**Kick-off: room disinfection robot**

The hospital group's biomedical engineering team wants a mobile robot that disinfects empty rooms in three ways: UV-C light, spray and fog. Today staff do it with hand sprayers and lamp trolleys; they breathe the mist and miss patches. The team will build and repair the robots itself, ten a year, at a middle price.

**Size.** At most 650 mm wide with everything folded, 1.15 m long, 1.75 m high and 80 kg filled.

**Treatment.** At least 200 W of UV-C lamps shining all round, using the 30 W T8 tubes we stock (26 × 895 mm, G13), plus light on the floor it has just crossed. Spray at 7 bar over a width of 1.75 m. Fog aimed over 160° behind the robot, from 25° below level to 35° above. It carries 4.5 litres of water-based disinfectant, enough for 15 minutes with spray and fog together.

**Driving.** 0.7 m/s on smooth, often wet floors, with ramps of 5% and dips or humps of 8 mm. One person must be able to push it away without power.

**Supply.** Two hours with lamps lit, driving slowly, at an average of 360 W from 25.6 V. Our chargers give up to 15 A through a four-pin GX20 plug.

**Safety.** The lamps go out when anybody comes within 5 m, and also if a sensor lead breaks or the software hangs. Emergency stops to IEC 60947-5-1, within reach from both sides, must cut drive, lamps and liquid. A 30 N push at 1.5 m height, from any side, must neither tip the robot nor bend it.

**Surroundings.** Splashes, daily wiping with disinfectant, and its own UV on everything near the lamps.

**Making.** We are a small sheet-metal and machine shop. There is no money for moulds or press tools, and two fitters assemble with hand tools.

---

**A wide, low base under a tall, light tower**

I size everything for 80 kg. On a 5% ramp with 2% rolling drag the robot needs 80 × 9.81 × 0.07 = 55 N. The other hard case is the 30 N push at 1.5 m, a 45 N m moment on a machine barely 600 mm wide. So the heavy things lie at floor level: battery in front, tank behind, inverter between them. Little but the lamps, booms and fogger goes up.

For steering I weigh two driven wheels at one end against two in the middle with a castor at each corner. The middle pair turns the robot about its own middle, which suits small rooms, so it wins. But rigid wheels between four castors hang free in an 8 mm dip. Each drive wheel therefore sits on a sprung arm.

**Keeping the wheels on the floor**

The arm pivots 125 mm from the axle, and its spring presses 230 mm from the pivot. The stainless spring (2.2 mm wire, 12 coils, about 1.65 N/mm) is squeezed from 110 to 56 mm: 89 N, or 89 × 230/125 = 164 N at the wheel. The arm swings 4.3° each way, so the wheel moves 125 × sin 4.3° = 9.4 mm. A rubber ring ends the droop and an acetal spigot ends the bump.

Each wheel must pull 27.5 N on the ramp, which is 2.1 N m at 75 mm radius. The 80 W gearmotor gives 5.5 N m rated and 11 peak. At 100 rpm a 150 mm wheel runs at 0.79 m/s.

A motor in line with the axle would be simplest. But motor, gearbox, brake and encoder are about 194 mm long, and there are only 285 mm between the two arms. Two in line would collide. I set each motor 85 mm from its axle and drive through a 15 mm toothed belt, one motor ahead and the other behind. One module, turned half round, then serves both sides. The price is that one arm leads and the other trails: pulling lightens one wheel by 27.5 × 52/125 = 11 N. In full droop that leaves about 100 N, and with a wet-floor friction of 0.3 it grips with 30 N against the 27.5 needed. That is thin.

The arms are two 6.35 mm steel plates with aluminium blocks between them. Axle and pivot pin are stainless because the floor is wet. The frame is welded steel tube, mostly 25.4 mm square, on a 3 mm floor plate.

**Light all round, and booms that pass through it**

Seven 30 W tubes would reach 200 W. I take eight, because twin ballasts feed them in pairs and a 45° spacing leaves no dark side. They stand round an aluminium mast, 60 × 32 mm, which also carries the leads. Two weep holes drain whatever enters the slots in its front, and a standpipe keeps water out of the passage into the base.

The tubes lean outward by 5.6°. This turns them slightly toward beds and floor, and makes room for the folded booms. At 1.2 m height a folded nozzle reaches 163 mm from the mast's axis, where the inner side of the lamps is at about 200 mm. Upright lamps on the lower circle of 133 mm would leave the nozzles poking out of the cage.

Fixed spray bars 1.75 m wide won't pass a door, and telescopic ones need sliding seals. I hinge two 12.7 mm aluminium tubes behind the mast. They swing from 3° to 93° from upright, out between two lamps. Level, their end nozzles are 2 × (22 + 972) = 1,988 mm apart and point down. A boom with fittings and water weighs about 0.3 kg, centred 0.5 m out, so it needs 1.5 N m. The worm gearmotor gives 8 N m and holds without power. Each boom's shaft runs in two bushes in facing plates. The shop reams both plates clamped together, since separate drilling would put the bushes out of line.

The fogger has its own steel pole behind the base, clear of the lamps. The pole is 15.9 mm square, bolted at the foot and braced to the mast at 312 mm height. Pan and tilt are 3.2 N m servos, rated at 1 N m here. Even with 0.62 kg sitting 50 mm off the tilt axis, 0.3 N m is enough.

**Liquid, current and people**

At 7 bar water leaves a 0.15 mm hole at about 37 m/s. With a flow factor of 0.6, eight nozzles take 0.19 l/min. The fogger's 0.2 mm restrictor adds 0.045, so 4.5 litres last 19 minutes.

A 30 Ah battery holds 25.6 × 30 = 768 Wh. Eight 30 W lamps and the 15 W floor lamp make 255 W on a 400 W inverter. The charging socket puts two 10 A pins on each pole for the 15 A charger.

Eight presence sensors look out through the gaps between the lamps, because glass blinds them. Their closed contacts and a watchdog hold one channel of the lamp relay by wired logic, and the controller closes the other. A cut lead therefore looks like a person. Two stop buttons on the deck's front corners break the contactor that feeds drives, lamps, pump and fogger.

**Ten a year without moulds**

Shell, deck and brackets are laser-cut and folded. All cut edges are rounded before coating, because sharp ones can cut whoever wipes the robot. Frame, mast, pole and booms are sawn from stock sizes. Even 160 lamp cups a year don't repay a mould, so cups, top hub and rod ends are sintered in PA12 and painted against the UV. The lower lamp ring is printed in PETG, flat, so that its layers run along the arms. Gearmotors, castors, bearings, pump, tank and most electronics are bought; the controller board is our own.

**Putting it together and getting back in**

The frame is welded and coated, then takes castors, bench-built drive modules, inverter, pump, tank, battery and the electronics tray. Shell and deck follow, then mast, pedestal, booms, lamp cage, pole and floor lamp. Leads pass small holes in sheet metal in grommets or glands; hose and leads to the moving heads hang in loops. The ballasts slide out through a hatch behind the front sign. The tank lifts out through its own lid, but only with straps and pole brace off. The two boom plates can only be replaced as a pair.

**Check against the brief**

- **Width, length, height:** met. 576 mm over the screw heads, 1,018 mm from nose to rear sensors, and just under 1,590 mm with the fogger tilted fully up.
- **Mass:** to be weighed. I assume 55 kg dry; adding up the parts gives nearer 63 kg dry and 67.5 kg filled. Both are under 80.
- **Lamp power:** met, 240 W all round. The floor lamp's tube is 437 mm long under a 570 mm hood, so the edges of the track get less; dose to be tested.
- **Spray width:** the reach is met, with 1,988 mm between the end nozzles. But the two innermost nozzles are 2 × (22 + 505) = 1,054 mm apart with the booms level, and the base itself covers 576 mm of that, so the middle is missed. Two nozzles must be added behind the base. Their height, and their aim past the floor lamp's hood, have still to be worked out.
- **Fog range:** met, 180° of pan, 30° down and 40° up.
- **Liquid:** met with eight nozzles. A tank 141 mm high would hold about 4.4 litres below its neck, and 4.5 only with the neck brim-full. So it is 146 mm high, which adds 2.4 × 1.36 × 0.05 = 0.16 litres and makes about 4.56. Eight nozzles meet the 15 minutes by calculation, with 19, but ten leave only 4.5/(0.24 + 0.045) = 15.8. A flow factor of 0.65 instead of 0.6 would undo that, so their flow must be measured.
- **Speed:** met, 0.79 m/s.
- **Dips and humps:** the drive wheels stay on the floor, with 9.4 mm of travel each way. A sharp-edged 8 mm hump is another matter: lifting both front castors over it takes about 2 × 114 × 0.78 = 180 N, and on a wet floor the drive wheels grip with only 2 × 164 × 0.3 = 98 N. From a standstill that is missed; at speed it is to be tested. Arm springs strong enough to grip, at 240 N a wheel, would leave the castors too little once the tank is empty: 63 × 9.81 − 480 = 138 N, or about 69 a pair. The 30 N push from front or back shifts 45/0.436 = 103 N from one pair to the other, so one would lift. Drive wheels stopped against that edge would need a grip of 33.7/67 = 0.50, not 0.3, so that is missed too. In both cases the controller must back the robot off and take the edge at speed, which is still to be programmed.
- **Ramps:** torque is met. At a ramp's foot the rear arms keep 22.4 − 0.05 × 275 = 8.6 mm of clearance. Wet grip is to be tested.
- **Pushing by hand:** two knobs on the tail release the brakes; gearbox drag is to be tested.
- **Two hours:** 768/360 = 2.1 h with a new battery. Little is left for ageing; to be tested. At 80% of its capacity, the usual end of life, it lasts 1.7 h: missed. It must start with 720/0.8 = 900 Wh, about 35 Ah; how that fits the bay is still open.
- **Charging:** met. The plug fits and its pins carry the current. Blade fuses carry about three quarters of their rating for long, so a 15 A fuse would stand only 11 A. Fuse and lead are for 20 A: 20 × 0.75 = 15 A.
- **Presence cut-out:** the wiring fails dark; the 5 m range is to be tested all round. But passive infrared sensors answer only to change: they can miss somebody who keeps still, and the robot's own driving can trip them. A type that does neither must be found.
- **Emergency stops:** cutting drive, lamps and liquid is met, with a button on each side. Their heads are only 230 mm above the floor, so one has to stoop: reach is missed. Proof that they meet IEC 60947-5-1 must come from their maker. Both must rise to hip height, on posts from the frame's front corners; at the top of the mast one would reach over lit lamps and close to the booms. How the posts pass the deck, carry the leads and stand a hard pull has still to be worked out.
- **30 N push:** it doesn't tip, as 55 × 9.81 × 0.16 = 86 N m stands against 45. It will rock, because the drive springs carry part of the weight. The pole reaches 105 MPa of its 235 but gives about 30 mm sideways. The pan head is the weak link. With one bearing, the servo's own shaft, about 10 mm below it, would get 30 × 126/10 = 378 N. So a second bearing sits 20 mm above the first, and the lower one takes 30 × 106/20 = 159 N in the shaft's place. Their printed seat is to be tested. Sideways on the end of the barrel, the push twists the pan servo with 30 × 0.144 = 4.3 N m against its 3.2: missed. It needs a slipping clutch, not yet designed.
- **Splashes, wiping and UV:** missed at the scanner and the hoses; the rest is to be tested. Lids and front sign lie on foam gaskets, and the prints round the lamps are painted. A cowl that opens downward keeps splashes out of the fan's grille. But the scanner's slot is open, and the plastic hoses on the booms and the pole stand in the lamps' light. Booms and pole need PTFE hose, whose wider loops have still to be laid out. Scanner and adapter must be splash-proof types under a screwed-on hood floor, because behind the hood a hatch opens toward the battery. Which scanner fits the slot, and how the floor clears the leads above it, has still to be worked out.
- **Price:** not costed; parts and shop hours must be added up before release.

One smaller doubt remains: one tank-strap screw leaves little room for a hand. Which key reaches it must be settled too.

The model that follows doesn't yet have the two nozzles behind the base, the raised stop buttons, the PTFE hose, the larger battery, the pan's clutch, the other presence sensors, or the splash-proof scanner and adapter with their hood floor. All must be in it before I release it.

design.py (build123d, millimetres) builds the pieces and their assembly, and ends with product, the parts list, where each made piece names the folder of its shop programs. Its other words: bodies: what moves as one, the first standing still; joins: how the copies of a body hold; joints: a tree, each at 0 in the pose drawn; stops: copies that meet at the end of a range; couples: gears, screws, belts and cables; rolls: how it runs on the floor; springs: their two ends; cables: drawn only; order: each copy with the way it comes from, and how far; show: about six seconds of the product at work; along: threaded on before the wire is fixed; yearly: how many are made in a year; spec: the ratings, loads, sizes and flows of such a product; drives: what moves each axis; tools: tool points with their payload; tolerances: datums, sizes and fits that matter, by piece. Part 1 of 5:

FILE: design.py
"""Three-in-one disinfection robot: eight UV-C lamps round a mast, two spray booms and a fogger, on a differential-drive base.

The robot faces -y; its left is +x. The origin lies on the floor, between the drive wheels.
"""

import math
from functools import cache

from build123d import *


# Stock and standard sizes
SHELL_T, COVER_T, STRAP_T, TRAY_T, PLATE_T, CHEEK_T, SEAT_T = 1.21, 1.52, 1.9, 2.28, 3.04, 4.76, 6.35  # sheet gauges
TUBE, TUBE_WALL, TUBE_R = 25.4, 2.1, 3  # frame tube
CLEAR = {3: 3.4, 4: 4.5, 5: 5.5, 6: 6.6, 8: 9}  # ISO 273 clearance holes
PITCH = {3: 0.5, 4: 0.7, 5: 0.8, 6: 1, 8: 1.25}
CLINCH = {3: (4.2, 6.3, 1.5), 4: (5.4, 7.9, 2), 5: (6.4, 8.7, 2)}  # self-clinching nuts: shank, body, height
RIVET_NUT, RIVET_NUT_HEAD, POST_NUT_HEAD = (7, 10), (10, 2), 1  # blind rivet nuts M5: hole and depth as set; the thick head that carries the deck; the plain head
FLUSH_NUT = (6, 10)  # countersunk blind rivet nut M4: hole and depth as set
TRIPOD_D, TRIPOD_PITCH, TRIPOD_L, TRIPOD_DEPTH = 6.35, 1.27, 9.5, 8  # 1/4-20 UNC camera thread
TIE_W, TIE_T = 3.6, 1.2  # cable ties
GLAND_HOLE = 12.2  # cable gland M12 x 1.5
USB_HOLE, USB_LEAD = 16, 4  # passes a moulded USB-C or micro-B plug; a split grommet closes it round the lead
GASKET_T, GASKET_GAP, THIN_GASKET_T, THIN_GASKET_GAP, GASKET_INSET = 3, 2, 1.5, 1, 0.5  # closed-cell EPDM foam, squeezed by a third
INSERT_L = {3: 5, 4: 6, 5: 7, 6: 10}  # heat-set inserts, in holes of d + 1
LEAD_IN = 0.8  # chamfer of shafts and pins
SEAM = 0.15  # play of each edge at a folded corner
SINK_D, HEAD_PASS = 9, 12  # countersink for M4; hole that lets an M6 head through
VENT_D = 3.4  # vent of a welded tube

# Base
BASE_X, BASE_Y, DECK_Z = 285, 310, 200  # half width, half length of the box, top of the deck
FLOOR_Z = 30  # underside of the floor plate
FLOOR_TOP, SKIRT_Z, SHELL_TOP = FLOOR_Z + PLATE_T, FLOOR_Z - SHELL_T, DECK_Z - PLATE_T
RAIL_X, FRAME_Y = 269, 308  # middle of the side rails, their ends
RAIL_Z, POST_Y = SHELL_TOP - RIVET_NUT_HEAD[1] - TUBE / 2, FRAME_Y - TUBE / 2
POST_L, CROSS_L = RAIL_Z - TUBE / 2 - FLOOR_TOP, 2 * RAIL_X - TUBE
RAIL_SEAL, RAIL_SEAL_X = (4, 1.2), 7.6  # foam tape in the play between rail and side panel
REAR_POST_D, REAR_POST_L = 38.1, 157  # carries the pole
TAIL_X, TAIL_Y = 250, FRAME_Y + REAR_POST_D + SHELL_T  # chamfered tail
SIDE_FLANGE, WALL_FLANGE, TAIL_LIP, TAIL_FOOT = 24, 20, 16, 50  # folded edges of the shell
SIDE_SCREW_Y, END_SCREW_X, WALL_SCREW_Y = (-250, -110, 110, 250), 150, -299
CORNER_SCREW_Z = 44  # in the side panels' lower corners
TAIL_SCREW_X, TAIL_SCREW_Y, REAR_SCREW_X = 200, (305, 337), (-225, -75, 75, 225)
SLOT_L, SLOT_W, SLOT_PITCH, SLOT_N, SLOT_Z = 82, 10, 100, 6, 164  # light slots in the sides
SIDE_LIGHT = (596, 16, 2)
SIGN_T, SIGN_Y, SIGN_SLANT, SIGN_Z = 1, 290, 55, (54, 156)
STOP_X, STOP_Y, STOP_HOLE = 241, -277, 22.3  # IEC 60947-5-1 panel hole
CAMERA_Y, CAMERA_Z, CAMERA_D, CAMERA_FOOT, CAMERA_FLAT = -272, 86, 65, 76, 23
CAMERA_LEAD_Y = CAMERA_Y + CAMERA_FOOT / 2 + 12
GROMMET_X, GROMMET_Y, GROMMET_HOLE, GROMMET_BORE, DECK_GROMMET_BORE = (-65, -35, 35, 65), 319, 16, 12, 8.4
LID, LID_X, LID_Y, LID_LAP, LID_EDGE, LID_ROWS = (150, 368), 177, -64, 15, 8, 4  # service lids over the electrics
TANK_LID, TANK_LID_Y, TANK_HATCH = (504, 180), 213, (474, 144)  # lid of the wet bay; the tank lifts out through it
TANK_LID_SCREW_X, TANK_LID_SCREW_Y = (85, 165), (203, 275)  # along its front edge and its ends

# Nose
NOSE_CORNER, NOSE_TIP = (226, -388), (110, -448)  # corners in plan
SLOPE_Y, SLOPE_ANGLE = -330, 28.5
HOOD_Z, BUMPER_Z = 116, 47  # the scanner looks out between them
WINDOW, WINDOW_S = (156, 88), 65  # display window, and its middle down the slope
DISPLAY = (165, 100, 10)
BUTTON_X, BUTTON_S, BUTTON_HOLE = 112, (15, 63, 111), 16.2
SONAR_ALONG, SONAR_Z, SONAR_D, SONAR_HOLE = 35, 136, 22, 22.2
LIGHT_ALONG, LIGHT_Z, LIGHT_ANGLE, LIGHT_SLOT = 53, 158, 21, (82, 11)  # slanted light in each corner
LED_N, LED_PITCH, LED_W = 4, 18, 5
HATCH, HATCH_Z = (440, 68), 152  # opening behind the hood
PLUG_X, PLUG_Z, SOCKET_HOLE = -236, 99, 16.2  # GX16
LEAD_X, LEAD_Z, LEAD_HOLE, LEAD_BORE, SCAN_LEAD_X, SCAN_LEAD_Z = 184, 95, 10, 7, -57, 102
SCANNER_Y, SCANNER_D, SCANNER_LEG, SCANNER_NOSE = -390, 70, 25, 42
SCANNER_FEET = [(-24, 22), (24, 22), (-22, -18), (22, -18)]
ADAPTER_AT, ADAPTER = (-66, -368), (56, 22, 16)

# Tail wall fittings
FAN_X, ISOLATOR_X, CHARGE_X, TAIL_FITTING_Z = -120, 120, 190, 130
CHARGE_D, CHARGE_FLANGE, CHARGE_FRONT, CHARGE_BACK, CHARGE_BORE, CHARGE_NUT = 20, (24, 2.5), 13, 8.5, 17, (23, 2)  # GX20 charging socket, M20 x 1
FAN, FAN_T, FAN_PITCH, GRILLE_PITCH, GRILLE_W = 60, 25, 50, 8, 5
FAN_COWL = (28, 22, 40.5)  # half width, depth and height; it fits between the fan's upper and lower screws
FLOOR_LEAD_X, SONAR_LEAD_X, FLOOR_LEAD_Z = 70, 40, 66
RELEASE_X, RELEASE_Z, TAIL_EARTH = 165, 158, (-215, 140)  # pull knobs that lift the wheels' brakes
DRAIN_X, DRAIN_Z, DRAIN_D, DRAIN_NOTCH = -55, 40, 10, (20, 16)  # the tank's drain cock

# Castors
CASTOR_X, CASTOR_Y, CASTOR_WELL = 190, 218, 140
CASTOR_H, CASTOR_D, CASTOR_W, CASTOR_TRAIL = 100, 75, 25, 30
CASTOR_PLATE, CASTOR_HOLES, CASTOR_T, CASTOR_RACE, CASTOR_FORK = (67, 77), (51.5, 61.5), 2.5, 9, 32
BRIDGE_W, BRIDGE_SPAN, BRIDGE_TOP, BRIDGE_UNIT, BRIDGE_PORT = 90, 150, CASTOR_H + PLATE_T, 104, 36
GUARD_X, GUARD_L, GUARD_RISE, GUARD_H, GUARD_POST = (141, 172), 328, 20, 40, (153, 157)  # trough over each belt, which keeps the leads off belt and tyre
GUARD_Z = BRIDGE_TOP + GUARD_RISE

# Drive module; u runs from the axle toward the motor, v upward
WHEEL_D, WHEEL_W, WHEEL_HUB, WHEEL_X = 150, 40, 44, 200
WHEEL_WELL = (52, 156)
ARM_X, ARM_GAP, ARM_T = 186, 74.5, SEAT_T  # middle of the swing arm, room between its cheeks, their thickness
ARM_IN, ARM_OUT = ARM_X - ARM_GAP / 2 - ARM_T, ARM_X + ARM_GAP / 2 + ARM_T
CHEEK_OUTLINE = [(-121, -17), (-30, -24), (110, -35), (137, -35), (137, 31), (60, 31), (-30, 24), (-121, 5)]
MOTOR_U, PIVOT_U, PIVOT_V, TIE_V, SPRING_U, SPRING_V = 85, 125, -23, 14, -105, -6
ARM_SWING = 4.3
BLOCK_W, BLOCK_H, BLOCK_PITCH, BLOCK_BORE, BLOCK_TAP = 25.4, 15.875, 13, 15, 12
AXLE_D, AXLE_PLAY, AXLE_ENDS, COLLAR_D, COLLAR_L, CHEEK_BORE = 15, 0.02, 20, 18, 4, 24
KEY, KEY_L, KEY_DEPTH, KEY_X = 5, 63, 3, 188  # DIN 6885 A
MOTOR_KEY, MOTOR_KEY_L, MOTOR_KEY_DEPTH, MOTOR_KEY_AT = 4, 20, 2.5, 20  # DIN 6885 A
KEYWAYS = {15: (KEY, 2.3), 12: (MOTOR_KEY, 1.8)}  # DIN 6885 in a hub: width and depth, by bore
UNIT_L, UNIT_D, UNIT_PITCH, UNIT_FLANGE, UNIT_H, UNIT_RING = 67, 42, 53, 6.5, 18, 23  # KFL002 flange bearing
GEAR_D, GEAR_L, GEAR_BOSS, GEAR_PCD, GEAR_SHAFT, GEAR_SHAFT_L = 56, 61.5, 28, 47, 12, 32
CAN_D, CAN_L, BRAKE_L, ENCODER_L, BRAKE_LEVER = 52, 92, 28, 12, (8, 40, 3)
BELT_PITCH, BELT_W, PULLEY_TEETH, PULLEY_L, PULLEY_HUB, PULLEY_HUB_L = 5, 15, 34, 28, 27, 8  # GT3 5M: 203 N of pull rated, 407 at the peak
TAKE_UP, TAKE_UP_W = 1.5, 5.3  # the gearbox slides so far each way in its slots, to tension the belt; their width
PULLEY_R, PULLEY_X = PULLEY_TEETH * BELT_PITCH / (2 * math.pi) - 0.57, WHEEL_X - WHEEL_HUB / 2 - PULLEY_L
PIN_D, PIN_PLAY, PIN_END, CLIP_GROOVE, CLIP_W = 10, 0.04, 3, 8, 1.1  # DIN 6799
LUG_GAP, LUG_W, LUG_R = ARM_OUT - ARM_IN + 2.6, 28, 12
PIN_GRIP = LUG_GAP + 2 * PLATE_T + 0.8
SPRING_D, SPRING_WIRE, SPRING_COILS, SPRING_FREE, SPRING_L = 24, 2.2, 12, 110, 56
CAP_D, CAP_T, SPIGOT_D, SPIGOT_L = 26, 4, 18, 38
PAD_D, PAD_T, PAD_BORE, NUT_M8_H = 24, 10, 14, 6.8  # the rubber pad stands on the floor plate, round the spring bolt's nut

# Battery, tank and electronics
BATTERY, TANK, STORE_Y = (236, 150, 140), (244, 140, 146), 211
STRAP_W, STRAP_PITCH, STRAP_FOOT, STRAP_SCREW_X = 16, 122, 140, 133
FOAM, FOAM_GAP, FOAM_X = (25, 15), 4.2, 100  # 6 mm pads under the straps, squeezed by 30%
STOP_BAR, STOP_BAR_L, STORE_PLAY = 9.525, 80, 1  # keep battery and tank from sliding
NECK_D, NECK_H, NECK_HOLE, NECK_AT = 44, 43, 50, (94, 30)  # in the tank's rear corner, clear of brace and lamps
TANK_WALL, DIP_AT, DIP_RISE = 2, (96, -16), 9
FLOAT_AT, FLOAT_D, FLOAT_BOSS, FLOAT_SEAL = (-80, 10), 16, (24, 10), (2, 1.6)  # M16 x 1.5 in the tank's roof; its seal, free and squeezed
RESTRICTOR_D, RESTRICTOR_L = 12, 14
BULKHEAD_X, BULKHEAD_Y, BULKHEAD_H, BULKHEAD_FOOT, BULKHEAD_SCREW_X = 130, STORE_Y - TANK[1] / 2 - STORE_PLAY, 112, 22, 70
TRAY, TRAY_LIP, TRAY_RISE = (274, 244), 16, 80
TRAY_Z, TRAY_POSTS = FLOOR_TOP + TRAY_RISE + TRAY_T, [(127, -105), (127, 40), (-127, 92), (-127, -40)]  # under the lids; nose and battery off, the tray draws out forward
TRAY_PORTS, TRAY_PORT_D, TRAY_PORT_BORE, EARTH_AT = [(-114, 70), (112, 16)], 25, 19, (-122, -20)
BOARD, BOARD_AT, BOARD_HOLES, BOARD_T, BOARD_RISE = (120, 100), (68, -48), (110, 90), 1.6, 8
BOARD_PLUGS = {  # middle of each keyed header
    "presence": (-41, 42), "left angle": (-27, 42), "right angle": (-16, 42), "pan servo": (-2, 42), "tilt servo": (13, 42), "servo supply": (27, 42), "float": (41, 42),
    "supply": (-42, -41), "pump": (-28, -41), "fogger": (-15, -41), "valves": (0, -41), "lamp relay": (17, -41), "left lights": (31, -41), "right lights": (42, -41),
    "wheel driver": (-54, 29), "boom driver": (-54, -3), "buttons": (-54, -22), "front sonars": (54, -2), "rear sonars": (54, 12),
}
MODULE_AT = (-14, 14)  # the microcontroller module; its USB socket faces the computer
EAR, EAR_T = 12, 2  # mounting ears of the bought units
INVERTER_SOCKET_Y, INVERTER_SOCKET_Z = (36, 22, -30), 28  # battery, 230 V and earth, in its end face

# Mast and pedestal
MAST_Y, MAST_W, MAST_D, MAST_WALL, MAST_R = 70, 60.325, 31.75, 2.4, 2.4
MAST_FOOT, MAST_TOP = DECK_Z + SEAT_T, 1344
MAST_FRONT, MAST_BACK = MAST_Y - MAST_D / 2, MAST_Y + MAST_D / 2
MAST_SLOT, MAST_SLOT_X, MAST_SLOT_Z = (52, 5), 16, (458, 964, 1090, 1216)
MAST_HOLE_X, MAST_HOLE_Z = 14, (588, 844)
LEAD_PORT, LEAD_PORT_BORE, LOW_PORT_Z, BOOM_PORT_Z, TOP_PORT_Z = 22, 18, 262, 565, 1325  # cable holes
CRUSH_D, CRUSH_WALL, CRUSH_HOLE, CRUSH_PROUD = 7.938, 1.2, 8.2, 0.5  # sleeves that keep through bolts from crushing the mast
FLANGE, FLANGE_BOLTS, RISER_D, RISER_BORE = (140, 84), (110, 56), 25, 20
STANDPIPE_D, STANDPIPE_WALL, STANDPIPE_L, WEEP_D, WEEP_X = 25.4, 1.5, 30, CLEAR[4], 20  # what gets into the mast runs out by the weep holes, not down the riser
SEAT, SEAT_RAIL_Y, SEAT_END, SEAT_END_SCREW = (150, 120), 54.5, (150, 34), 20
SEAT_RAIL_Z = SHELL_TOP - SEAT_T - TUBE / 2
SEAT_L, SHIM = CROSS_L - 2 * COVER_T, (64, 20)  # the bridge is short of the frame; shims of the gauge that suits fill the gaps
PEDESTAL_X, PEDESTAL_Z, PEDESTAL_Y = 80, 287, (-146, -42, 117)  # toe, brow, back
PEDESTAL_FOOT, PEDESTAL_SCREW_Y, PEDESTAL_PORT_X = 20, (-100, 90), 58
PEDESTAL_SLOPE = math.atan2(PEDESTAL_Z - DECK_Z, PEDESTAL_Y[1] - PEDESTAL_Y[0])
FRONT_SIGN, SIGN_SCREWS, SIGN_OPENING = (152, 126), (140, 112), (124, 96)  # the sign covers the ballasts' hatch
FLANGE_EARTH_Y, PEDESTAL_EARTH, DECK_EARTH = -30, (-20, 265), (-69, -50)
WEDGE_X, WEDGE_Z, WEDGE_Y = 32.4, 341, (-37, 53, 100)
BALLAST, BALLAST_X, BALLAST_Y, BALLAST_SOCKETS = (126, 28, 28), (-45, -15, 15, 45), -48, (15, 55)  # one screw each, under the hatch
KEEPER, KEEPER_SCREW_X, KEEPER_RISE = (146, 11), 66, 2.5  # the ballasts' rear ears slide under it
KEEPER_Y = BALLAST_Y + (BALLAST[0] + EAR) / 2

# Lamps: T8, G13 caps
LAMP_N, LAMP_D, LAMP_L, LAMP_BASE_L, LAMP_PINS, LAMP_PIN_D, LAMP_PIN_L = 8, 26, 894.6, 14, 12.7, 2.4, 7
LAMP_R, LAMP_Z, LAMP_LEAN = 133, 374, 5.6  # lower end of each lamp, and its outward lean
CUP_D, CUP_L, CUP_LIP, SOCKET_D, SOCKET_L, CUP_LEAD = 33, 22, 2, 26.4, 16, 6
SEAL_D, SEAL_L, SEAL_DOWN, SEAL_GRIP, SOCKET_TAIL = 29, 22, 4, 0.3, 24  # silicone sleeve from the holder over the cap onto the glass; moulded lead guard
TONGUE_W, TONGUE_T, TONGUE_L, TONGUE_Z, TONGUE_SCREW = 12, 8, 36, -16, 27
HOLDER_W, HOLDER_GAP = 22, 19  # forks that take the cups' tongues; their distance from the lamp's axis
RING_Z, RING_ARM_H, RING_FORK_H, RING_COLLAR, RING_FORK_L, RING_SCREW_Z = 342, 15, 24, (80, 52, 28), 34, 364
SLEEVE_PLAY, TONGUE_PLAY = 1, 0.6
ROD_Z, ROD_L, ROD_END_L, ROD_END_H = 1276, 130, 42, 34
HUB_R, HUB_T, HUB_SLEEVE, HUB_CAP, HUB_SCREW_Z, HUB_INSERTS = 62, 18, (84, 54), 8, 1325, (72, 42)
SENSOR_R, SENSOR_Z, SENSOR_DIP, SENSOR_D, SENSOR_L = 64, 1265, 45, 10, 7  # presence sensors under the hub's rim, one in every gap: the lamps' glass blinds them
SENSOR_BOSS, SENSOR_TAIL, SENSOR_LEAD_R = 15, (5, 10), 52

# Head
HEAD_Z = MAST_TOP + HUB_CAP
HEAD_TOP_Z = HEAD_Z + PLATE_T
HEAD_NOSE_Y, HEAD_NOSE_R = -66, 45
HEAD_X, HEAD_Y, HEAD_H = 35, (-95, -18), 66
EYE, EYE_Y, EYE_LENS, FACE_T = (36, 30, 50), -79, (12, 26), 3
EYE_FOOT, EYE_FOOT_Y, EYE_SCREW_X = (60, 12, 6), 10, 25  # the camera's foot, on two screws from under the plate

# Booms
BOOM_X, BOOM_Z, BOOM_ANGLE, BOOM_RANGE = 22, 425, 26, (3, 93)  # pivots; lean from upright as drawn, and its limits
BOOM, BOOM_WALL, BOOM_R, BOOM_TAIL, BOOM_L = 12.7, 1.4, 1.4, 14, 990
BOOM_CORE, BOOM_CORE_L = 9.525, 80  # fills the boom where the screws pass
NOZZLE_S, TEE_D, TEE_L, TEE_BRANCH, HOSE_D = (505, 645, 780, 972), 13, 38, 16.5, 8
NOZZLE_BORE = 0.15  # eight pass 0.19 l/min at 7 bar
TEE_TIE_S, BOOM_TIE_S, POLE_TIE_Z = 12, (220, 380), (520, 850, 1180)
STAY_S, STAY_HOLE = 135, 2
CRANK_SEAT, CRANK_R, CRANK_TOP, CRANK_T, CRANK_SCREW_S, CRANK_TAP, CRANK_PIN_Y = 31, 12, 34, 17.5, (-4, 24), 10, 4.5
BOOM_OFF, TEE_X = CRANK_SEAT + BOOM / 2, CRANK_SEAT + BOOM + TEE_D / 2
WORM_BOX, WORM_END, WORM_HOLES, WORM_CAN, WORM_SHAFT, WORM_OUT = (40, 58, 33), 18, (30, 48), (31.5, 64), 8, 15
BOOM_BLOCK, BOOM_BOLT_X, BOOM_BOLT_Z, BOOM_BLOCK_Z = (57.15, 33.5, 28.575), 15, 380, 386
CLEVIS, CLEVIS_Z, CLEVIS_GAP, CLEVIS_POSTS = (92, 114), 428, 20, [(-14, 476), (14, 476), (0, 378)]
CLEVIS_Y = MAST_BACK + BOOM_BLOCK[1]
BOOM_Y = CLEVIS_Y + CHEEK_T + CLEVIS_GAP / 2
CLEVIS_BACK = BOOM_Y + CLEVIS_GAP / 2 + CHEEK_T
SLEEVE_D, SLEEVE_RUN, SLEEVE_L, SLEEVE_BORE_L, MAGNET = 12, 0.04, 27, 14, (6, 3)
SLEEVE_BORE, CROSS_PIN, WORM_PILOT = 8.02, (3, 24), (13.98, 1.2)  # on the motor's shaft; ISO 8752 pin through hub, sleeve and shaft; the gearbox's pilot in the bush's seat
DOWEL, DOWEL_Z, DOWEL_SLIP = (5, 28), (392, 476), 0.02  # keep the two plates' bushes in line
ANGLE_SENSOR = (20, 20, 8)
REEL, REEL_X, REEL_SCREW_Z = (27, 56, 66), 14, (675, 716)  # spring balancers

# Pole and fogger
POLE, POLE_WALL, POLE_R, POLE_Z, POLE_BOLT_Z = 15.875, 2.2, 2.2, (50, 1322), (70, 170)
POLE_Y = TAIL_Y + POLE / 2
BRACE_Z, BRACE_D, BRACE_WALL, BRACE_ROD_L = 312, 9.525, 1.5, 295
BRACE_L = TAIL_Y - MAST_BACK
POLE_CORE, POLE_CORE_L = 11.112, 280  # fills the pole where the bolts pass
PAN_PLATE, PAN_PLATE_Y, PAN_POSTS, PAN_RISE, PAN_BLOCK_H = (64, 84), 8, (48, 68), 30, 42
PAN_Z = POLE_Z[1] + PLATE_T + PAN_RISE  # underside of the pan block
PAN_ANGLE, PAN_RANGE, TILT_ANGLE, TILT_RANGE = 45, (-90, 90), -8, (-30, 40)  # from straight back, from level
SERVO, SERVO_AXIS, SERVO_DOWN, SERVO_UP, SERVO_EAR_T = (40.4, 20), 10.1, 29.2, 7.5, 2.5  # standard servo, from the top of its ears
SERVO_EARS, SERVO_HOLES, SERVO_BOSS, SPLINE_D, SPLINE_L = 54.5, (49.5, 10), 1.6, 5.9, 3.8  # 25-tooth spline
SPLINE_TOP, SERVO_MID = SERVO_UP + SERVO_BOSS + SPLINE_L, SERVO_AXIS - SERVO[0] / 2
HORN_D, HORN_T, HORN_HUB, HORN_PCD, HORN_TOP, HORN_SCREW_PASS = 20, 3, 9, 14, SPLINE_TOP + 1.5, 6.5  # disc horn, four M3
PAN_BEARING, PAN_SPREAD, PAN_SEAT_PLAY = (20, 32, 7), 20, 0.4  # two 6804, so far apart; bedded in epoxy while spindle and servo hold them in line
SPINDLE_D, SPINDLE_L, SPINDLE_NECK = 23, 6, PAN_BLOCK_H - HORN_TOP
YOKE_Z, TILT_H = PAN_Z + PAN_BLOCK_H + SPINDLE_L, 72
YOKE_HALF, YOKE_W, YOKE_TOP, YOKE_BEND, TILT_BUSH_D = 62, 28, 22, 4, 8
FOGGER_D, FOGGER_BACK, BARREL_D, BARREL_L, FOGGER_CAP, FOGGER_INLET = 88, 58, 54, 144, (52, 66), 28
FOGGER_RIM, FOGGER_RIM_Y, FOGGER_SCREW_R, FOGGER_SCREW_N = (103, 7), -22, 47.5, 6  # flange where the halves of its housing meet
CRADLE_WALL, CRADLE_W, CRADLE_PAD, CRADLE_SCREW_ANGLE = 6, 28, 26, 25
CRADLE_SERVO, CRADLE_PIN = YOKE_HALF + PLATE_T - HORN_TOP, YOKE_HALF - 2
TILT_PIN_L, TILT_PIN_THREAD, TILT_PIN_HEAD = 10, 9.5, 4.5  # ISO 7379 shoulder screw 6, M5

# Floor lamp
SWEEP_Y, SWEEP_Z = (463, 568), 92
SWEEP_PORT, SWEEP_PORT_Z = 18, 56
SWEEP_ARM_X, SWEEP_ARM_W, SWEEP_ARM_T, SWEEP_ARM_BEND, SWEEP_SCREW_Z = 110, 40, SEAT_T, 11, (58, 80)
REAR_SONAR_X, REAR_SONAR_Z = 255, 62  # in the hood's rear wall
FLOOR_LAMP_L, BATTEN, BATTEN_SCREW_X, FLOOR_LAMP_DROP = 437.4, (462, 40, 20), 160, 38  # 15 W T8

UP, DOWN, LEFT, RIGHT, BACK, FRONT = (0, 0, 1), (0, 0, -1), (1, 0, 0), (-1, 0, 0), (0, 1, 0), (0, -1, 0)
SIDES = (1, -1)
ON = (Align.CENTER, Align.CENTER, Align.MIN)
UNDER = (Align.CENTER, Align.CENTER, Align.MAX)


# ---------------------------------------------------------------- places

def at(point, axis=UP, across=None):
    """A place at a point, with its z along axis and its x along across."""
    return Location(Plane(point, x_dir=across, z_dir=axis))


def within(frames, places):
    return [frame * place for frame in frames for place in places]


def grid(across, along):
    return [(x * across / 2, y * along / 2) for x in SIDES for y in SIDES]


def slope_z(y):
    """Height of the hood's sloping top."""
    return SHELL_TOP - (SLOPE_Y - y) * math.tan(math.radians(SLOPE_ANGLE))


def on_facet(side, start, end, along, z):
    """A place on an upright facet of the nose, facing out."""
    a, b = Vector(side * start[0], start[1], z), Vector(side * end[0], end[1], z)
    way = (b - a).normalized()
    return at(a + way * along, Vector(0, 0, side).cross(way), way)


HALF_TURNS = [Rot(0, 0, 0), Rot(0, 0, 180)]
NOSE_ROOT = (BASE_X, -BASE_Y)
NOSE, TAIL, MAST, POLE_FOOT = Pos(0, -BASE_Y, 0), Pos(0, TAIL_Y, 0), Pos(0, MAST_Y, 0), Pos(0, POLE_Y, 0)
SLOPE = Pos(0, SLOPE_Y, SHELL_TOP) * Rot(SLOPE_ANGLE, 0, 0)
DRIVES = within(HALF_TURNS, [Pos(0, 0, WHEEL_D / 2)])
POSTS = within(HALF_TURNS, [Pos(RAIL_X, side * POST_Y, FLOOR_TOP) for side in SIDES])
CORNER_NUTS = within(POSTS, [at((TUBE / 2, 0, CORNER_SCREW_Z - FLOOR_TOP), LEFT)])
CASTORS = [Pos(x, y, CASTOR_H) * Rot(0, 0, -90) for x, y in grid(2 * CASTOR_X, 2 * CASTOR_Y)]
SPOKES = [MAST * Rot(0, 0, k * 360 / LAMP_N) for k in range(LAMP_N)]
LAMP_FOOT = Pos(LAMP_R, 0, LAMP_Z) * Rot(0, LAMP_LEAN, 0)
LAMP_HEAD = LAMP_FOOT * Pos(0, 0, LAMP_L) * Rot(180, 0, 0)
ROD_END_R = LAMP_HEAD.position.X - HOLDER_GAP - ROD_END_L
BOOMS = [turn * Pos(BOOM_X, side * BOOM_Y, BOOM_Z) * Rot(0, BOOM_ANGLE, 0) for turn, side in zip(HALF_TURNS, SIDES)]
WORMS = [at((side * BOOM_X, CLEVIS_Y, BOOM_Z), BACK, RIGHT) for side in SIDES]
WORM_SHAFTS = [worm * Rot(0, 0, side * BOOM_ANGLE) for worm, side in zip(WORMS, SIDES)]
PAN_SERVO = POLE_FOOT * Pos(0, 0, PAN_Z) * Rot(0, 0, -90)
YOKE = POLE_FOOT * Pos(0, 0, YOKE_Z) * Rot(0, 0, PAN_ANGLE)
TILT_SERVO = at((-YOKE_HALF - PLATE_T, 0, TILT_H), LEFT, UP)
FOGGER = YOKE * Pos(0, 0, TILT_H) * Rot(TILT_ANGLE, 0, 0)
LIDS = [Pos(side * LID_X, LID_Y, DECK_Z + GASKET_GAP) for side in SIDES]
TANK_FOOT = Pos(0, STORE_Y, FLOOR_TOP)
TANK_TOP = TANK_FOOT * Pos(0, 0, TANK[2])
LID_TOP = DECK_Z + GASKET_GAP + COVER_T
SIGN_SEAT = Pos(0, sum(PEDESTAL_Y[:2]) / 2, (DECK_Z + PEDESTAL_Z) / 2) * Rot(math.degrees(PEDESTAL_SLOPE), 0, 0)
SWEEP = Pos(0, sum(SWEEP_Y) / 2, SWEEP_Z)
FLOOR_LAMP = SWEEP * Pos(0, 0, -FLOOR_LAMP_DROP)

# Bought units on two ears: place, and length, width, height of the case
UNITS = {
    "Inverter": (Pos(0, 0, FLOOR_TOP), (190, 96, 55)),
    "Computer": (Pos(-58, -78, TRAY_Z), (96, 84, 36)),
    "Wheel driver": (Pos(-48, 72, TRAY_Z), (76, 66, 28)),
    "Boom driver": (Pos(-70, -10, TRAY_Z), (56, 44, 18)),
    "Logic converter": (Pos(40, 28, TRAY_Z), (56, 40, 22)),
    "Servo converter": (Pos(44, 85, TRAY_Z), (56, 40, 22)),
    "Contactor": (Pos(110, 88, TRAY_Z) * Rot(0, 0, 90), (40, 40, 38)),
    "Lamp relay": (Pos(CASTOR_X, -CASTOR_Y, BRIDGE_TOP) * Rot(0, 0, 90), (BRIDGE_UNIT, 44, 20)),
    "Fuse box": (Pos(-CASTOR_X, -CASTOR_Y, BRIDGE_TOP) * Rot(0, 0, 90), (BRIDGE_UNIT, 44, 26)),
    "Pump": (Pos(CASTOR_X, CASTOR_Y, BRIDGE_TOP) * Rot(0, 0, 90), (BRIDGE_UNIT, 50, 56)),
    "Valve block": (Pos(-CASTOR_X, CASTOR_Y, BRIDGE_TOP) * Rot(0, 0, 90), (BRIDGE_UNIT, 40, 24)),
}
TRAY_UNITS = ("Computer", "Wheel driver", "Boom driver", "Logic converter", "Servo converter", "Contactor")
BRIDGE_UNITS = ("Lamp relay", "Fuse box", "Pump", "Valve block")


def ears(length):
    return [Pos(side * (length + EAR) / 2, 0, EAR_T) for side in SIDES]


def unit_screws(*units):
    return [UNITS[unit][0] * ear for unit in units for ear in ears(UNITS[unit][1][0])]


BLOCKS = [at((ARM_X, SPRING_U, SPRING_V), UP, LEFT), at((ARM_X, PIVOT_U, TIE_V), BACK, LEFT)]
BLOCK_SCREWS = [at((side * (ARM_GAP / 2 + ARM_T), y * BLOCK_PITCH / 2, 0), (side, 0, 0)) for side in SIDES for y in SIDES]
BEARING_UNITS = [at((ARM_OUT, 0, 0), LEFT, BACK), at((ARM_IN, 0, 0), RIGHT, BACK)]
GEARBOX = at((ARM_IN, MOTOR_U, 0), LEFT, UP)
GEAR_HOLES = grid(GEAR_PCD * math.sqrt(0.5), GEAR_PCD * math.sqrt(0.5))
CORNER_LIGHTS = [on_facet(side, NOSE_ROOT, NOSE_CORNER, LIGHT_ALONG, LIGHT_Z) * Pos(0, 0, -SHELL_T) * Rot(0, 0, side * LIGHT_ANGLE) for side in SIDES]
SPRING_FEET = within(HALF_TURNS, [Pos(ARM_X, SPRING_U, 0)])
SPRING_Z = WHEEL_D / 2 + SPRING_V + BLOCK_H / 2
WORM_SCREWS = [Pos(x, y + WORM_BOX[1] / 2 - WORM_END, 0) for x, y in grid(*WORM_HOLES)]
SERVO_SCREWS = [at((x + SERVO_MID, y, -SERVO_EAR_T), DOWN) for x, y in grid(*SERVO_HOLES)]
HORN_HOLES = [Rot(0, 0, 90 * k) * Pos(HORN_PCD / 2, 0, 0) for k in range(4)]
HORNS = [PAN_SERVO * Rot(0, 0, PAN_ANGLE), FOGGER * at((-YOKE_HALF - PLATE_T, 0, 0), LEFT, BACK)]
MAST_BOLTS = [at((side * x, MAST_FRONT - CRUSH_PROUD, z), FRONT) for x, z in ((BOOM_BOLT_X, BOOM_BOLT_Z), *[(REEL_X, z) for z in REEL_SCREW_Z]) for side in SIDES]
PAN_POST_PLACES = [Pos(x, y + PAN_PLATE_Y, 0) for x, y in grid(*PAN_POSTS)]
SENSOR_WAYS = within(SPOKES, [Rot(0, 0, 180 / LAMP_N)])
SENSOR_SPOTS = within(SENSOR_WAYS, [Pos(SENSOR_R, 0, SENSOR_Z) * Rot(0, 90 + SENSOR_DIP, 0)])
CRADLE_SCREWS = [Rot(0, 180 + side * CRADLE_SCREW_ANGLE, 0) * Pos(0, 0, FOGGER_D / 2 + CRADLE_WALL - 1) for side in SIDES]
FOGGER_SCREWS = [Rot(0, k * 360 / FOGGER_SCREW_N, 0) * at((FOGGER_SCREW_R, FOGGER_RIM_Y, 0), FRONT) for k in range(FOGGER_SCREW_N)]
LID_SCREWS = [Pos(side * (LID[0] / 2 - LID_EDGE), (k / (LID_ROWS - 1) - 0.5) * (LID[1] - 2 * LID_EDGE), COVER_T) for side in SIDES for k in range(LID_ROWS)]
TANK_LID_SCREWS = [Pos(side * x, y, LID_TOP) for side in SIDES for x, y in (*[(x, TANK_LID_Y - TANK_LID[1] / 2 + LID_EDGE) for x in (*TANK_LID_SCREW_X, TANK_LID[0] / 2 - LID_EDGE)],
                                                                           *[(TANK_LID[0] / 2 - LID_EDGE, y) for y in TANK_LID_SCREW_Y])]
EARTH_STUDS = [(at((-PEDESTAL_X, *PEDESTAL_EARTH), LEFT), COVER_T), (Pos(*DECK_EARTH, SHELL_TOP), PLATE_T), (at((TAIL_EARTH[0], TAIL_Y, TAIL_EARTH[1]), FRONT), SHELL_T)]  # with the sheet's thickness
GLANDS = [at((x, y, FLOOR_LEAD_Z), face) for y, face in ((TAIL_Y, BACK), (SWEEP_Y[0], FRONT)) for x in (FLOOR_LEAD_X, SONAR_LEAD_X)]
RELEASES = [at((-side * RELEASE_X, TAIL_Y, RELEASE_Z), BACK) for side in SIDES]
DRAIN = at((DRAIN_X, TAIL_Y, DRAIN_Z), BACK, UP)
STRAP_PADS = [[at((side * FOAM_X, 0, case[2] + FOAM_GAP), DOWN, LEFT) for side in SIDES] for case in (BATTERY, TANK)]
STRAPS = [[Pos(0, end * STORE_Y + side * STRAP_PITCH / 2, FLOOR_TOP) for side in SIDES] for end in (-1, 1)]
CUPS = within(SPOKES, [LAMP_FOOT]) + within(SPOKES, [LAMP_HEAD])
CUP_SEATS = (LAMP_FOOT * at((-TONGUE_SCREW, 0, TONGUE_Z - TONGUE_T / 2)), LAMP_HEAD * at((-TONGUE_SCREW, 0, TONGUE_Z + TONGUE_T / 2), DOWN))

# Where each copy stands
PLACES = {
    "Floor plate": [Pos(0, 0, FLOOR_Z)],
    "Post": POSTS,
    "Side rail": within(HALF_TURNS, [Pos(RAIL_X, 0, RAIL_Z)]),
    "Rear rail": [Pos(0, POST_Y, RAIL_Z)],
    "Rivet nut": [Pos(side * RAIL_X, y, RAIL_Z + TUBE / 2) for side in SIDES for y in SIDE_SCREW_Y] + [Pos(x, POST_Y, RAIL_Z + TUBE / 2) for x in REAR_SCREW_X] + CORNER_NUTS,
    "Post nut": [at((0, FRAME_Y + REAR_POST_D, z), BACK) for z in POLE_BOLT_Z],
    "Rail seal": within(HALF_TURNS, [Pos(RAIL_X + RAIL_SEAL_X, 0, RAIL_Z + TUBE / 2)]),
    "Rear post": [Pos(0, FRAME_Y + REAR_POST_D / 2, FLOOR_TOP)],
    "Castor bridge": [Pos(x, y, BRIDGE_TOP) for x, y in grid(2 * CASTOR_X, 2 * CASTOR_Y)],
    "Pivot bracket": within(HALF_TURNS, [Pos(ARM_X, PIVOT_U, FLOOR_TOP)]),
    "Stop bar": [Pos(0, y + side * (case[1] / 2 + STORE_PLAY + STOP_BAR / 2), FLOOR_TOP) for y, case, side in ((-STORE_Y, BATTERY, -1), (-STORE_Y, BATTERY, 1), (STORE_Y, TANK, 1))],
    "Seat rail": [Pos(0, MAST_Y + side * SEAT_RAIL_Y, SEAT_RAIL_Z) for side in SIDES],
    "Seat end": [at((side * SEAT_L / 2, MAST_Y, SEAT_RAIL_Z), (-side, 0, 0), (0, -side, 0)) for side in SIDES],
    "Seat shim": [at((side * CROSS_L / 2, MAST_Y, RAIL_Z), (-side, 0, 0), (0, -side, 0)) for side in SIDES],
    "Mast seat": [Pos(0, MAST_Y, SHELL_TOP - SEAT_T)],
    "Riser grommet": [Pos(0, MAST_Y, SHELL_TOP)],
    "Castor plate": CASTORS, "Castor fork": CASTORS, "Castor wheel": CASTORS,
    "Castor nut": within(CASTORS, [Pos(x, y, PLATE_T) for x, y in grid(*CASTOR_HOLES)]),
    "Arm cheek": within(DRIVES, [at((x, 0, 0), LEFT, BACK) for x in (ARM_IN, ARM_OUT - ARM_T)]),
    "Arm block": within(DRIVES, BLOCKS),
    "Arm bush": within(DRIVES, [at((ARM_IN, PIVOT_U, PIVOT_V), RIGHT), at((ARM_OUT, PIVOT_U, PIVOT_V), LEFT)]),
    "Bearing housing": within(DRIVES, BEARING_UNITS), "Bearing ring": within(DRIVES, BEARING_UNITS),
    "Axle": within(DRIVES, [at((ARM_X, 0, 0), LEFT, UP)]),
    "Axle key": within(DRIVES, [Pos(KEY_X, 0, AXLE_D / 2 - KEY_DEPTH)]),
    "Drive wheel": within(DRIVES, [at((WHEEL_X, 0, 0), LEFT, UP)]),
    "Axle pulley": within(DRIVES, [at((PULLEY_X, 0, 0), LEFT, UP)]),
    "Motor pulley": within(DRIVES, [at((PULLEY_X, MOTOR_U, 0), LEFT, UP)]),
    "Motor key": within(DRIVES, [Pos(ARM_IN + MOTOR_KEY_AT, MOTOR_U, GEAR_SHAFT / 2 - MOTOR_KEY_DEPTH)]),
    "Belt": within(DRIVES, [at((PULLEY_X + (PULLEY_L + PULLEY_HUB_L) / 2, 0, 0), LEFT, BACK)]),
    "Wheel gearbox": within(DRIVES, [GEARBOX]), "Wheel motor": within(DRIVES, [GEARBOX]), "Wheel motor shaft": within(DRIVES, [GEARBOX]),
    "Pivot pin": within(DRIVES, [at((ARM_X, PIVOT_U, PIVOT_V), LEFT)]),
    "Pin clip": within(DRIVES, [at((ARM_X + side * (PIN_GRIP / 2 + 0.05), PIVOT_U, PIVOT_V), (side, 0, 0), DOWN) for side in SIDES]),
    "Spring bolt": within(SPRING_FEET, [at((0, 0, FLOOR_Z), DOWN)]),
    "Spring bolt nut": within(SPRING_FEET, [Pos(0, 0, FLOOR_TOP)]),
    "Stop pad": within(SPRING_FEET, [Pos(0, 0, FLOOR_TOP)]),
    "Arm spring": within(SPRING_FEET, [Pos(0, 0, SPRING_Z)]),
    "Spring cap": within(SPRING_FEET, [Pos(0, 0, SPRING_Z + SPRING_L)]),
    "Preload nut": within(SPRING_FEET, [Pos(0, 0, SPRING_Z + SPRING_L + CAP_T)]),
    "Guard post": within(HALF_TURNS, [Pos(GUARD_POST[0], side * GUARD_POST[1], BRIDGE_TOP) for side in SIDES]),
    "Drive guard": within(HALF_TURNS, [Pos(0, 0, GUARD_Z)]),
    **{unit: [place] for unit, (place, _) in UNITS.items()},
    "Tray post": [Pos(x, y, FLOOR_TOP) for x, y in TRAY_POSTS],
    "Tray": [Pos(0, 0, TRAY_Z - TRAY_T)],
    "Tray grommet": [Pos(x, y, TRAY_Z) for x, y in TRAY_PORTS],
    "Board post": [Pos(BOARD_AT[0] + x, BOARD_AT[1] + y, TRAY_Z) for x, y in grid(*BOARD_HOLES)],
    "Controller board": [Pos(*BOARD_AT, TRAY_Z + BOARD_RISE)],
    "Bulkhead": [Pos(0, BULKHEAD_Y, FLOOR_TOP)],
    "Battery": [Pos(0, -STORE_Y, FLOOR_TOP)],
    "Battery strap": STRAPS[0],
    "Tank": [TANK_FOOT],
    "Tank cap": [TANK_TOP * Pos(*NECK_AT, NECK_H)],
    "Float seal": [TANK_TOP * Pos(*FLOAT_AT)], "Float switch": [TANK_TOP * Pos(*FLOAT_AT, FLOAT_SEAL[1])],
    "Restrictor": [UNITS["Valve block"][0] * at((BRIDGE_UNIT / 3, -UNITS["Valve block"][1][1] / 2, UNITS["Valve block"][1][2] / 2), FRONT)],
    "Tank strap": STRAPS[1],
    "Strap pad": within(STRAPS[0], STRAP_PADS[0]) + within(STRAPS[1], STRAP_PADS[1]),
    "Side panel": within(HALF_TURNS, [Pos(BASE_X, 0, 0)]),
    "Side light": within(HALF_TURNS, [at((BASE_X - SHELL_T, 0, SLOT_Z), RIGHT, BACK)]),
    "Side sign": [at((x, 0, 0), LEFT, BACK) for x in (BASE_X, -BASE_X - SIGN_T)],
    "Front wall": [NOSE], "Nose hood": [NOSE], "Bumper": [NOSE],
    "Wall grommet": [at((-LEAD_X, -BASE_Y, LEAD_Z), FRONT)], "Scanner grommet": [at((SCAN_LEAD_X, -BASE_Y, SCAN_LEAD_Z), FRONT)],
    "Display": [SLOPE * Pos(0, -WINDOW_S, -SHELL_T)],
    "Push button": [SLOPE * Pos(side * BUTTON_X, -s, 0) for side in SIDES for s in BUTTON_S],
    "Push button nut": [SLOPE * Pos(side * BUTTON_X, -s, -SHELL_T) for side in SIDES for s in BUTTON_S],
    "Sonar": [on_facet(side, NOSE_CORNER, NOSE_TIP, SONAR_ALONG, SONAR_Z) for side in SIDES] + [at((side * REAR_SONAR_X, SWEEP_Y[1], REAR_SONAR_Z), BACK) for side in SIDES],
    "Corner light": CORNER_LIGHTS,
    "Corner LED": within(CORNER_LIGHTS, [Pos((k - (LED_N - 1) / 2) * LED_PITCH, 0, 0) for k in range(LED_N)]),
    "Scanner base": [Pos(0, SCANNER_Y, BUMPER_Z)], "Scanner turret": [Pos(0, SCANNER_Y, BUMPER_Z)],
    "Scanner adapter": [Pos(*ADAPTER_AT, BUMPER_Z)],
    "Panel socket": [at((PLUG_X, -BASE_Y + SHELL_T, PLUG_Z), FRONT, LEFT)],
    "Socket nut": [at((PLUG_X, -BASE_Y, PLUG_Z), FRONT, LEFT)],
    "Charge socket": [at((CHARGE_X, TAIL_Y - SHELL_T, TAIL_FITTING_Z), BACK, LEFT)],
    "Charge socket nut": [at((CHARGE_X, TAIL_Y, TAIL_FITTING_Z), BACK, LEFT)],
    "Link plug": [at((PLUG_X, -BASE_Y + SHELL_T, PLUG_Z), FRONT, LEFT) * Rot(0, 0, -35)],
    "Tail wall": [TAIL],
    "Fan cowl": [Pos(FAN_X, TAIL_Y, TAIL_FITTING_Z - FAN_COWL[2] / 2)],
    "Fan": [at((FAN_X, TAIL_Y - SHELL_T, TAIL_FITTING_Z), FRONT, LEFT)],
    "Isolator": [at((ISOLATOR_X, TAIL_Y - SHELL_T, TAIL_FITTING_Z), BACK, LEFT)],
    "Isolator nut": [at((ISOLATOR_X, TAIL_Y, TAIL_FITTING_Z), BACK, LEFT)],
    "Release knob": RELEASES, "Release nut": within(RELEASES, [Pos(0, 0, -SHELL_T)]),
    "Drain cock": [DRAIN], "Drain nut": [DRAIN * Pos(0, 0, -SHELL_T)],
    "Deck": [Pos(0, 0, SHELL_TOP)],
    "Deck lid": LIDS, "Lid gasket": within(LIDS, [Pos(0, 0, -GASKET_GAP)]),
    "Tank lid": [Pos(0, TANK_LID_Y, DECK_Z + GASKET_GAP)], "Tank lid gasket": [Pos(0, TANK_LID_Y, DECK_Z)],
    "Neck grommet": [Pos(NECK_AT[0], STORE_Y + NECK_AT[1], LID_TOP)],
    "Camera screw": [at((0, CAMERA_Y, SHELL_TOP), DOWN)],
    "Stop button": [Pos(side * STOP_X, STOP_Y, DECK_Z) for side in SIDES],
    "Stop button head": [Pos(side * STOP_X, STOP_Y, DECK_Z) for side in SIDES],
    "Stop button contacts": [Pos(side * STOP_X, STOP_Y, SHELL_TOP) for side in SIDES],
    "Deck camera": [Pos(0, CAMERA_Y, DECK_Z)], "Deck camera face": [Pos(0, CAMERA_Y, DECK_Z)],
    "Deck grommet": [Pos(x, GROMMET_Y, DECK_Z) for x in GROMMET_X], "Camera grommet": [Pos(0, CAMERA_LEAD_Y, DECK_Z)],
    "Cable gland": GLANDS, "Gland nut": within(GLANDS, [Pos(0, 0, -SHELL_T)]),
    "Mast flange": [MAST * Pos(0, 0, DECK_Z)], "Standpipe": [MAST * Pos(0, 0, DECK_Z)], "Mast": [MAST * Pos(0, 0, MAST_FOOT)],
    "Mast grommet": [at((side * MAST_W / 2, MAST_Y, LOW_PORT_Z), (side, 0, 0)) for side in SIDES] + [at((0, MAST_BACK, BOOM_PORT_Z), BACK)],
    "Crush sleeve": MAST_BOLTS,
    "Mast nut": [at((side * MAST_SLOT_X, y, z), face) for y, z, face in ((MAST_FRONT, RING_SCREW_Z, FRONT), (MAST_BACK, HUB_SCREW_Z, BACK)) for side in SIDES] + [at((0, MAST_BACK, BRACE_Z), BACK)],
    "Ballast": [Pos(x, BALLAST_Y, DECK_Z) * Rot(0, 0, 90) for x in BALLAST_X],
    "Keeper spacer": [Pos(side * KEEPER_SCREW_X, KEEPER_Y, DECK_Z) for side in SIDES], "Ballast keeper": [Pos(0, KEEPER_Y, DECK_Z + KEEPER_RISE)],
    "Pedestal": [Pos(0, 0, DECK_Z)], "Wedge": [Pos(0, 0, PEDESTAL_Z)],
    "Pedestal grommet": [Pos(side * PEDESTAL_PORT_X, MAST_Y, PEDESTAL_Z) for side in SIDES],
    "Pedestal plug": [MAST * Pos(x, y, PEDESTAL_Z) for x, y in grid(*FLANGE_BOLTS)],
    "Sign gasket": [SIGN_SEAT], "Front sign": [SIGN_SEAT * Pos(0, 0, THIN_GASKET_GAP)],
    "Earth stud": [place for place, _ in EARTH_STUDS], "Earth stud nut": [place * Pos(0, 0, t) for place, t in EARTH_STUDS],
    "Lamp ring": [MAST * Pos(0, 0, RING_Z)],
    "Lamp cup": CUPS, "Lamp socket": CUPS, "Lamp seal": CUPS, "Lamp base": CUPS, "Lamp": CUPS[:LAMP_N],
    "Cup insert": within(SPOKES, CUP_SEATS[:1]) + within(SPOKES, CUP_SEATS[1:]),
    "Top hub": [MAST * Pos(0, 0, ROD_Z)],
    "Hub insert": within(SPOKES, [at((HUB_R, 0, ROD_Z), LEFT)]),
    "Lamp rod": within(SPOKES, [at((HUB_R - INSERT_L[6] - 8, 0, ROD_Z), RIGHT)]),
    "Rod nut": within(SPOKES, [at((HUB_R, 0, ROD_Z), LEFT), at((ROD_END_R, 0, ROD_Z), RIGHT)]),
    "Rod end": within(SPOKES, [Pos(ROD_END_R, 0, ROD_Z)]),
    "Rod end insert": within(SPOKES, [at((ROD_END_R, 0, ROD_Z), RIGHT)]),
    "Presence sensor": SENSOR_SPOTS,
    "Head insert": [MAST * Pos(x, y, HEAD_Z) for x, y in grid(*HUB_INSERTS)],
    "Head plate": [MAST * Pos(0, 0, HEAD_Z)],
    "Head hood": [Pos(0, HEAD_Y[0], HEAD_TOP_Z)],
    "Head grommet": [MAST * Pos(0, 0, HEAD_TOP_Z)],
    "Hood grommet": [at((0, HEAD_Y[1], HEAD_TOP_Z + EYE[2] / 2), BACK)],
    "Head face": [at((0, HEAD_Y[0], HEAD_TOP_Z), FRONT, LEFT)],
    "Head camera": [Pos(0, EYE_Y, HEAD_TOP_Z)], "Head camera lens": [Pos(0, EYE_Y, HEAD_TOP_Z)],
    "Boom block": [at((0, MAST_BACK, BOOM_BLOCK_Z), BACK, RIGHT)],

    "Motor plate": [at((0, CLEVIS_Y, CLEVIS_Z), BACK, RIGHT)],
    "Outer plate": [at((0, CLEVIS_BACK - CHEEK_T, CLEVIS_Z), BACK, RIGHT)],
    "Clevis post": [at((x, CLEVIS_Y + CHEEK_T, z), BACK, UP) for x, z in CLEVIS_POSTS],
    "Clevis dowel": [at((0, CLEVIS_Y, z), BACK) for z in DOWEL_Z],
    "Boom bush": [at((side * BOOM_X, BOOM_Y - way * CLEVIS_GAP / 2, BOOM_Z), (0, way, 0)) for way in SIDES for side in SIDES],
    "Boom gearbox": WORMS, "Boom motor": WORMS, "Boom motor shaft": WORM_SHAFTS,
    "Boom shaft": within(WORM_SHAFTS, [Pos(0, 0, WORM_OUT - SLEEVE_BORE_L + 0.5)]),
    "Boom magnet": within(WORM_SHAFTS, [Pos(0, 0, WORM_OUT - SLEEVE_BORE_L + 0.5 + SLEEVE_L - MAGNET[1])]),
    "Angle sensor": [at((side * BOOM_X, CLEVIS_BACK, BOOM_Z), BACK, UP) for side in SIDES],
    "Boom hub": BOOMS,
    "Hub pin": [boom * at((0, -side * CRANK_PIN_Y, -CROSS_PIN[1] / 2), DOWN, BACK) for boom, side in zip(BOOMS, SIDES)],
    "Boom": within(BOOMS, [Pos(BOOM_OFF, 0, 0)]),
    "Boom core": within(BOOMS, [Pos(BOOM_OFF, 0, 0)]),
    "Boom cap": within(BOOMS, [Pos(BOOM_OFF, 0, BOOM_L)]),
    "Tee tie": within(BOOMS, [Pos(BOOM_OFF, 0, s + side * TEE_TIE_S) for s in NOZZLE_S for side in SIDES]),
    "Boom tie": within(BOOMS, [Pos(BOOM_OFF, 0, s) for s in BOOM_TIE_S]),
    "Nozzle tee": within(BOOMS, [Pos(TEE_X, 0, s) for s in NOZZLE_S]),
    "Nozzle": within(BOOMS, [at((TEE_X + TEE_BRANCH, 0, s), LEFT) for s in NOZZLE_S]),
    "Hose plug": within(BOOMS, [Pos(TEE_X, 0, NOZZLE_S[-1] + TEE_L / 2)]),
    "Balancer": [Pos(side * REEL_X, MAST_BACK, sum(REEL_SCREW_Z) / 2) for side in SIDES],
    "Pole": [POLE_FOOT * Pos(0, 0, POLE_Z[0])], "Pole core": [POLE_FOOT * Pos(0, 0, POLE_Z[0])], "Pole plate": [POLE_FOOT * Pos(0, 0, POLE_Z[1])],
    "Pole tie": [POLE_FOOT * Pos(0, 0, z) * Rot(0, 0, 180) for z in POLE_TIE_Z],
    "Pole brace": [at((0, MAST_BACK, BRACE_Z), BACK)],
    "Brace rod": [at((0, MAST_BACK - FLUSH_NUT[1], BRACE_Z), FRONT)],
    "Brace nut": [at((0, POLE_Y + POLE / 2, BRACE_Z), BACK)],
    "Pan post": within([POLE_FOOT * Pos(0, 0, PAN_Z - PAN_RISE)], PAN_POST_PLACES),
    "Pan block": [POLE_FOOT * Pos(0, 0, PAN_Z)],
    "Servo insert": within([PAN_SERVO], [place * Pos(0, 0, -SERVO_EAR_T) for place in SERVO_SCREWS]),
    "Servo": [PAN_SERVO, YOKE * TILT_SERVO], "Servo output": HORNS, "Servo horn": HORNS,
    "Pan bearing outer": [POLE_FOOT * Pos(0, 0, PAN_Z + PAN_BLOCK_H - PAN_BEARING[2] - down) for down in (0, PAN_SPREAD)],
    "Pan bearing inner": [POLE_FOOT * Pos(0, 0, PAN_Z + PAN_BLOCK_H - PAN_BEARING[2] - down) for down in (0, PAN_SPREAD)],
    "Pan spacer": [POLE_FOOT * Pos(0, 0, PAN_Z + PAN_BLOCK_H - PAN_SPREAD)],
    "Pan spindle": [YOKE], "Yoke": [YOKE],
    "Tilt bush": [YOKE * at((YOKE_HALF, 0, TILT_H), RIGHT)],
    "Tilt pin": [FOGGER * at((CRADLE_PIN, 0, 0), LEFT)], "Tilt insert": [FOGGER * at((CRADLE_PIN, 0, 0), LEFT)],
    "Cradle": [FOGGER], "Fogger": [FOGGER], "Fogger screw": within([FOGGER], FOGGER_SCREWS),
    "Lamp hood": [SWEEP],
    "Hood arm": [Pos(side * SWEEP_ARM_X, SWEEP_Y[0], SKIRT_Z) for side in SIDES],
    "Batten": [SWEEP * Pos(0, 0, -SHELL_T)], "Floor lamp": [FLOOR_LAMP],
}

# Screws: standard, thread, length, places. Those of the drive modules, booms and fogger head, and all set screws, go in with thread locker.
SCREWS = {
    "Castor screw": ("ISO4762", 6, 16, within(CASTORS, [at((x, y, -CASTOR_T), DOWN) for x, y in grid(*CASTOR_HOLES)])),
    "Block screw": ("ISO4762", 5, 16, within(PLACES["Arm block"], BLOCK_SCREWS)),
    "Bearing screw": ("ISO4762", 6, 14, within(PLACES["Bearing housing"], [Pos(side * UNIT_PITCH / 2, 0, UNIT_FLANGE) for side in SIDES])),
    "Ring set screw": ("ISO4026", 4, 4, within(PLACES["Bearing ring"], [at((0, (AXLE_D - AXLE_PLAY) / 2 + 4, UNIT_H - 2.8), BACK)])),
    "Gearbox screw": ("ISO4017", 5, 14, within(PLACES["Wheel gearbox"], [Pos(x, y, ARM_T) for x, y in GEAR_HOLES])),
    "Axle pulley screw": ("ISO4026", 5, 5, within(PLACES["Axle pulley"], [at((-(AXLE_D - AXLE_PLAY) / 2 - 5, 0, PULLEY_HUB_L / 2), RIGHT)])),
    "Motor pulley screw": ("ISO4026", 5, 6, within(PLACES["Motor pulley"], [at((-GEAR_SHAFT / 2 - 6, 0, PULLEY_HUB_L / 2), RIGHT)])),
    "Inverter screw": ("ISO4762", 4, 8, unit_screws("Inverter")),
    "Guard screw": ("ISO7380", 4, 8, within(PLACES["Guard post"], [Pos(0, 0, GUARD_RISE + COVER_T)])),
    "Earth screw": ("ISO7380", 5, 6, [Pos(*EARTH_AT, FLOOR_TOP), MAST * Pos(0, FLANGE_EARTH_Y, MAST_FOOT)]),
    "Tray unit screw": ("ISO4762", 4, 8, unit_screws(*TRAY_UNITS)),
    "Bridge unit screw": ("ISO4762", 4, 8, unit_screws(*BRIDGE_UNITS)),
    "Board screw": ("ISO4762", 3, 6, within(PLACES["Board post"], [Pos(0, 0, BOARD_RISE + BOARD_T)])),
    "Tray screw": ("ISO4762", 5, 10, [Pos(x, y, TRAY_Z) for x, y in TRAY_POSTS]),
    "Bulkhead screw": ("ISO7380", 4, 8, [Pos(side * BULKHEAD_SCREW_X, BULKHEAD_Y - BULKHEAD_FOOT + 8, FLOOR_TOP + TRAY_T) for side in SIDES]),
    "Strap screw": ("ISO4762", 4, 8, within(PLACES["Battery strap"] + PLACES["Tank strap"], [Pos(side * STRAP_SCREW_X, 0, STRAP_T) for side in SIDES])),
    "Seat screw": ("ISO4762", 6, 10, [at((side * (CROSS_L / 2 + TUBE_WALL), MAST_Y + y * SEAT_END_SCREW, RAIL_Z), (side, 0, 0)) for side in SIDES for y in SIDES]),
    "Skirt screw": ("ISO7380", 5, 8, [at((side * RAIL_X, y, SKIRT_Z), DOWN) for side in SIDES for y in SIDE_SCREW_Y]),
    "Corner screw": ("ISO7380", 5, 16, within(CORNER_NUTS, [Pos(0, 0, BASE_X - RAIL_X - TUBE / 2)])),
    "Nose screw": ("ISO7380", 5, 8, [at((side * x, WALL_SCREW_Y, SKIRT_Z), DOWN) for side in SIDES for x in (END_SCREW_X / 2, TAIL_X - 10)]),
    "Tail screw": ("ISO7380", 5, 8, [at((side * TAIL_SCREW_X, TAIL_SCREW_Y[1], SKIRT_Z), DOWN) for side in SIDES]),
    "Scanner screw": ("ISO4762", 3, 8, [at((x, y + SCANNER_Y, BUMPER_Z - SHELL_T), DOWN) for x, y in SCANNER_FEET]),
    "Fan screw": ("ISO7380", 4, 10, [at((FAN_X + x, TAIL_Y, TAIL_FITTING_Z + z), BACK) for x, z in grid(FAN_PITCH, FAN_PITCH)]),
    "Lid screw": ("ISO7380", 4, 10, within(LIDS, LID_SCREWS) + TANK_LID_SCREWS),
    "Tank lid screw": ("ISO7380", 5, 20, [Pos(x, POST_Y, LID_TOP) for x in REAR_SCREW_X]),
